Hand-over after visiting a builder of gas panels for chip-making tools

They need a 1/4 in metal-gasket face seal gland with a tube butt weld end: one half of a gas joint that can be opened for service. We would supply 100,000 a year. They buy nuts, gaskets and retainers elsewhere.

**It must fit**
- Tube: 316L, 6.35 mm outside, 0.89 mm wall, orbitally welded without filler.
- Gasket: 11.9 mm outside, 5.6 mm inside, 0.7 mm thick; stainless steel, nickel or copper. Seal circle 7.85 mm.
- Gasket retainer: slides over an 11.4 mm diameter.
- Female nut, 9/16-18 UNF: centres on a 12.65 mm diameter.
- Male nut: 18 mm long.
- Both nuts have a 9.1 mm bore and push on a face 4.8 mm behind the seal crest, with up to 11 kN.

**Use**
- High vacuum to 351 bar at room temperature, the rating of the rest of the line; bake-out at 200 °C.
- Dry nitrogen, argon, hydrogen, silane and chlorine. Wetted surfaces as smooth as the tube, Ra 0.25 µm or finer, with no trapped gas.
- Helium leakage below 1e-8 std cm³/s.
- Tightened by counted turn: 1/8 for steel or nickel, 1/4 for copper. Thread pitch is 1.411 mm.
- Ten gasket changes on the same gland.

**Room**
- No longer than 35 mm; panels are crowded.
- The male nut is parked against the head during welding, because a bend may follow closely. The weld head then needs 5 mm of straight, tube-size end clear of the nut.

**Cost**
Works cost should stay under 6 dollars, cleaned and bagged. We are a precision turning shop with a clean room. We have no press for hot work, and no labour to spare for hand fitting.

# The design

## What the joint asks of one small ring of metal

Two loads matter. Gas at 351 bar tries to burst the thin end and part the joint. The nut presses the head into the gasket with up to 11 kN, which is much the larger force. Pressure over the seal circle gives π/4 × 7.85² × 35.1 = 1.7 kN.

The counted turn sets the squeeze. An eighth of a turn closes the joint by 1.411/8 = 0.18 mm, or 0.09 mm for each of the two glands. A quarter turn on copper doubles that to 0.18 mm each. The seal must work at both depths, and must dent the gasket rather than itself, ten times over.

## One piece, or a head welded to a length of tube

A turned head on a cut length of tube would save bar. It would also put a second weld in the gas path of every gland, 100,000 more welds a year to make and inspect. The cost aim and the clean bore both favour one piece, with a single bore right through.

A body of tube diameter all the way to the head would be simpler to turn. In the male nut's 9.1 mm bore, though, a 6.35 mm body could sit almost 1.4 mm off centre. I use an 8.9 mm shank, which leaves 0.2 mm of play on diameter, and step down to tube size only at the weld end.

## Length set by the male nut

The male nut is 18 mm long and is parked against the head during welding. A shank 6 mm shorter would bring the nut over most of the thin end and leave the weld head 1.7 mm instead of 5 mm. I put the nut's push face 25.7 mm from the weld face. The full shank diameter then ends 18.3 mm behind it, just past the end of the nut.

Next comes a steep cone, 30 degrees off square, which takes only 0.74 mm of length. A 45 degree cone would take 1.28 mm. R0.4 blends at both ends avoid sharp corners. The stub is 6.4 mm long nominally, with about 6.1 mm truly straight between the blend and the weld edge. With the 4.8 mm head, the gland is 30.5 mm long.

## A round bead instead of a flat face

A flat end face would touch the gasket from 5.6 to about 10.2 mm diameter, some 57 mm². At 11 kN that gives about 190 MPa, barely enough to yield annealed steel, and the gasket must flow into the finish to seal.

A round bead of 0.8 mm radius, sunk 0.09 mm, touches over a band about 0.74 mm wide. On a 7.85 mm circle that is 18 mm², or about 600 MPa at the same force. The round crest also has no thin edge to chip when the joint is reopened.

The bead stands 0.4 mm above the end face. With copper sunk 0.18 mm, the face still clears the gasket by 0.22 mm. A 0.2 mm bead would leave only 0.02 mm, and the face could start to share the load.

Inside the bead, a cone 30 degrees off square leads from a 6.46 mm mouth to the bore. Without it, the gasket would face a flat ledge across a narrow slit, where gas would linger. The cone opens that pocket towards the flow.

## A flat seat for the nut

A tool leaves a radius where the shank meets the back of the collar. With R0.3 on a plain shank, the radius would reach 9.5 mm diameter and the 9.1 mm nut bore would ride on it. A ramped undercut cures that, but a nut pushed fully to one side brings its bore edge in to 8.9 mm. An undercut 0.9 mm long would start the flat at 9.0 mm, and the edge would touch the root radius. I make it 1.1 mm long and about 0.34 mm deep after its root is rounded, which lets the flat begin at 8.8 mm.

The collar is 12.65 mm across and 1.6 mm wide, with 0.25 mm chamfers. The nut bears from 9.1 to 12.15 mm, an area of 51 mm². At 11 kN the pressure is 216 MPa. Shear through the 4.4 mm deep head at 9.1 mm diameter is 11,000/(π × 9.1 × 4.4) = 87 MPa.

In front of the collar is the 11.4 mm nose for the retainer. It is 2.8 mm long, including a 0.6 mm lead-in at 45 degrees.

## Steel that dents its gasket and still welds

The tube is 316L and the weld has no filler, so the gland is 316L too. Annealed bar would be no harder than a steel gasket, and the bead would flatten with it. I specify strain-hardened bar with at least 450 MPa yield and 240 HV. Vacuum-remelted bar would be cleaner but dearer; the cost aim keeps me with ordinary low-sulphur bar, with its sulphur matched to the tube for an even weld.

Welding softens the stub, so I check it at the annealed yield of about 170 MPa. With a 6.35 mm outside and a 4.57 mm bore, hoop stress at the bore is 35.1 × (6.35² + 4.57²)/(6.35² − 4.57²) = 111 MPa.

The bore matches the tube, so the weld root is flush. The outer edge at the weld is broken by only R0.08, which leaves 0.81 mm of the 0.89 mm wall as a flat land. The inner edge stays square. A larger break would take metal that the weld needs.

## Two holdings on the lathe

Half-inch bar leaves only 0.025 mm a side to clean up the collar, so 9/16 in is the sensible stock. Most of it becomes chips: about 39 g of bar, before the parting cut, for an 11 g gland. A forged blank would waste less, but every working face would still need turning, and we have no hot press.

The first holding turns the weld end, shank, undercut and collar. The undercut's 25 degree ramp lets a slim insert follow it. The bore is drilled and reamed here, then honed to 4.57 mm after turning, for size and for Ra 0.25 µm.

The second holding grips the plain shank in a collet and turns the nose, end face, cone and bead. One round insert cuts the top 0.1 mm of the bead in a single arc, so no join between cuts lies on the crest. The bead is polished to Ra 0.1 µm. The gland is then electropolished, passivated, washed in hot deionised water and dried with filtered nitrogen.

## From bag to gas line

Nothing is bought in but bar and packing. A push-on polyethylene cap guards the bead in the bag.

The installer slides the nut on from the weld end, since it can't pass the collar. The cap comes off, so that argon can flow through while the tube is welded. A new gasket then goes in, and the nuts are run finger tight and turned by the counted amount. A helium test of the joint comes before the gas.

## Check against the brief

- **Tube, gasket, retainer and nut sizes:** met at nominal size.
- **351 bar:** met by calculation; 111 MPa of hoop stress against about 170 MPa beside the weld.
- **11 kN from the nut:** met for collar bearing and head shear, 216 and 87 MPa against 450 MPa yield and about 260 MPa in shear. The nut pushes about 1.4 mm outside the seal circle, and the bending this puts in the head is to be worked out before release; the bead's own contact is to be tested.
- **High vacuum and helium leakage:** to be tested on made-up joints.
- **Ten gasket changes:** to be tested with steel gaskets, the hardest case.
- **200 °C bake-out:** met; the steel bears far more, and a copper gasket is good to 204 °C.
- **Gases:** met for dry nitrogen and argon. The steel suits dry hydrogen, silane and chlorine too, and the gland is released for them only with the leak test below after every closing. Wet chlorine would pit the steel.
- **Wetted finish and no trapped gas:** Ra 0.25 µm is specified, to be measured; the bore is straight and the pocket is open.
- **Length under 35 mm:** met, 30.5 mm.
- **5 mm of straight end clear of the nut:** met, about 6.1 mm.
- **Works cost:** not costed. One piece, ordinary bar and two holdings serve it, but bar and finishing prices are needed, and machine time too, which also decides whether we can make 100,000 a year; that isn't shown yet.

Some weak spots stay open. The bead is the foremost point, so an uncapped gland is easily scratched. There are no spanner flats, so a gland that turns with its nut can score the seal. There is no hard stop against overtightening. A seal spoilt in any of these ways could let out silane or hydrogen, which burn, or chlorine, which poisons, so after every closing the joint must pass a helium test at 1e-8 std cm³/s before gas is let in; that adds time to each gasket change, and the buyer has yet to agree to it. The label on each bag calls for this test and forbids those three gases without it. On copper, the bead sinks past its single-cut band onto the flanks. The single arc must be cut at least 0.18 mm deep, instead of 0.1 mm, before the gland is released for copper gaskets.

design.py (build123d, millimetres) builds the pieces and their assembly, and ends with product, the parts list, where each made piece names the folder of its shop programs. Its other words: bodies: what moves as one, the first standing still; order: each copy with the way it comes from, and how far; part_of: the larger machine; yearly: how many are made in a year; spec: the ratings, loads, sizes and flows of such a product.

FILE: design.py
from math import asin, atan2, cos, degrees, hypot, radians, sin, sqrt, tan

from build123d import *


LENGTH = 30.5  # weld face to bead crest
STUB_D = 6.35  # butt weld to tube 1/4 x 0.035 in
STUB_L = 6.4
WALL = 0.89  # the tube's, for a flush weld root
BORE_D = STUB_D - 2 * WALL  # wetted: Ra 0.25 at most
WELD_EDGE = 0.08  # under a tenth of the wall, and the bore's edge stays square: the weld has no filler
STEP_ANGLE = 30  # off square
STEP_R = 0.4
SHANK_D = 8.9  # 1/4 in face seal: slides in the 9.1 bore of either nut
RELIEF_L = 1.1  # ramped undercut, so that the nut seats flat even when pushed to one side
RELIEF_ANGLE = 25
RELIEF_R = 0.3
COLLAR_D = 12.65  # 1/4 in face seal: centres in the 9/16-18 female nut
COLLAR_L = 1.6
COLLAR_EDGE = 0.25
HEAD_L = 4.8  # 1/4 in face seal: bead crest to the face that the nut pushes
NOSE_D = 11.4  # 1/4 in face seal: takes the gasket retainer
NOSE_EDGE = 0.6  # lead-in for the retainer
ROOT_R = 0.25  # at the feet of nose and bead
BEAD_D = 7.85  # 1/4 in face seal: crest circle, on a gasket 11.9 x 5.6 x 0.7
BEAD_R = 0.8  # polished to Ra 0.1
BEAD_H = 0.4  # 1/4 in face seal: crest over the end face and the rim of the mouth cone
BAND_H = 0.1  # sealing band, down from the crest: 1/8 turn of the nut sinks 0.09 of it
MOUTH_ANGLE = 30  # off square
RATED_BAR = 351  # at room temperature
TEMPER = "strain-hardened, 450 MPa yield and 240 HV min"  # the bead must be harder than its gasket

SHANK_Z = STUB_L + (SHANK_D - STUB_D) / 2 * tan(radians(STEP_ANGLE))
COLLAR_Z = LENGTH - HEAD_L
RAMP_Z = COLLAR_Z - RELIEF_L
RELIEF_D = SHANK_D - 2 * RELIEF_L * tan(radians(RELIEF_ANGLE))
NOSE_Z = COLLAR_Z + COLLAR_L
FACE_Z = LENGTH - BEAD_H
BEAD_W = 2 * sqrt(BEAD_H * (2 * BEAD_R - BEAD_H))
BEAD_FOOT_D = BEAD_D + BEAD_W
MOUTH_D = BEAD_D - BEAD_W
THROAT_Z = FACE_Z - (MOUTH_D - BORE_D) / 2 * tan(radians(MOUTH_ANGLE))


def corners(sketch, *places):
    """The corners of a half section at these (diameter, z)."""
    return [sketch.vertices().sort_by_distance((d / 2, z))[0] for d, z in places]


def make_gland():
    with BuildPart() as gland:
        with BuildSketch(Plane.XZ) as half:
            with BuildLine():
                wall = Polyline([(d / 2, z) for d, z in (
                    (MOUTH_D, FACE_Z), (BORE_D, THROAT_Z), (BORE_D, 0),  # mouth cone and bore
                    (STUB_D, 0), (STUB_D, STUB_L),  # weld stub
                    (SHANK_D, SHANK_Z), (SHANK_D, RAMP_Z),  # step and shank
                    (RELIEF_D, COLLAR_Z),  # relief
                    (COLLAR_D, COLLAR_Z), (COLLAR_D, NOSE_Z),  # collar
                    (NOSE_D, NOSE_Z), (NOSE_D, FACE_Z),  # nose
                    (BEAD_FOOT_D, FACE_Z))])  # end face
                ThreePointArc(wall @ 1, (BEAD_D / 2, LENGTH), wall @ 0)  # sealing bead
            make_face()
            fillet(corners(half, (STUB_D, STUB_L), (SHANK_D, SHANK_Z)), STEP_R)
            fillet(corners(half, (RELIEF_D, COLLAR_Z)), RELIEF_R)
            chamfer(corners(half, (COLLAR_D, COLLAR_Z), (COLLAR_D, NOSE_Z)), COLLAR_EDGE)
            chamfer(corners(half, (NOSE_D, FACE_Z)), NOSE_EDGE)
            fillet(corners(half, (NOSE_D, NOSE_Z), (BEAD_FOOT_D, FACE_Z)), ROOT_R)
            fillet(corners(half, (STUB_D, 0)), WELD_EDGE)
        revolve(axis=Axis.Z)
    return gland.part


STEP_X, STEP_Z = SHANK_D / 2 - STEP_R, SHANK_Z + STEP_R * tan(radians(45 - STEP_ANGLE / 2))
RISE, RUN = COLLAR_D / 2 - STEP_X, COLLAR_Z + COLLAR_EDGE - STEP_Z
TILT = atan2(RISE, RUN) - asin(STEP_R / hypot(RISE, RUN))
AXIS = Vector(cos(TILT), 0, sin(TILT))
WELD_END = Vector(-LENGTH / 2, 0, STEP_R + STEP_X * cos(TILT) - STEP_Z * sin(TILT))


def on_axis(z):
    return list(WELD_END + AXIS * z)


if __name__ == "__main__":
    gland = make_gland()
    assembly = Compound(children=[
        Location(WELD_END, (0, 90 - degrees(TILT), 0)) * gland,  # Gland-1
    ])

product = {
    "name": "Face seal gland, 1/4 in, long, tube butt weld",
    "yearly": 100000,
    "part_of": "high-purity gas line",
    "pieces": {"Gland": {"folder": "gland", "material": "stainless steel 316L", "finish": "polished stainless steel"}},
    "bodies": {"gland": ["Gland-1"]},
    "order": [{"put": ["Gland-1"]}],  # packed with a push-on polyethylene cap that guards the bead
    "spec": {
        "mates": [["Gland-1", "face seal 1/4 male", on_axis(LENGTH), list(AXIS)],  # no thread: male or female by its nut, sold apart
                  ["Gland-1", "tube 6.35", on_axis(0), list(-AXIS)]],  # butt-welded to such a tube; it enters no coupling
        "vacuum": ["Gland-1"], "wetted": ["Gland-1"], "meets": ["N2", "Ar", "H2", "SiH4", "dry Cl2"],  # the last three only after a helium test at every closing
        "mbar": 1e-9, "bar": RATED_BAR, "bake_c": 200, "watts": 0, "grams": 11,
        "range_c": [20, 538],  # less pressure when hot; a nickel gasket ends at 316 and a copper one at 204
        "flows": [{"of": "nitrogen", "bar": RATED_BAR, "in": on_axis(0.5), "out": on_axis(THROAT_Z), "bore": BORE_D}],
        "loads": [{"in": "Gland-1", "bar": RATED_BAR}],  # the nut also presses the collar with up to 11 kN
    },
}
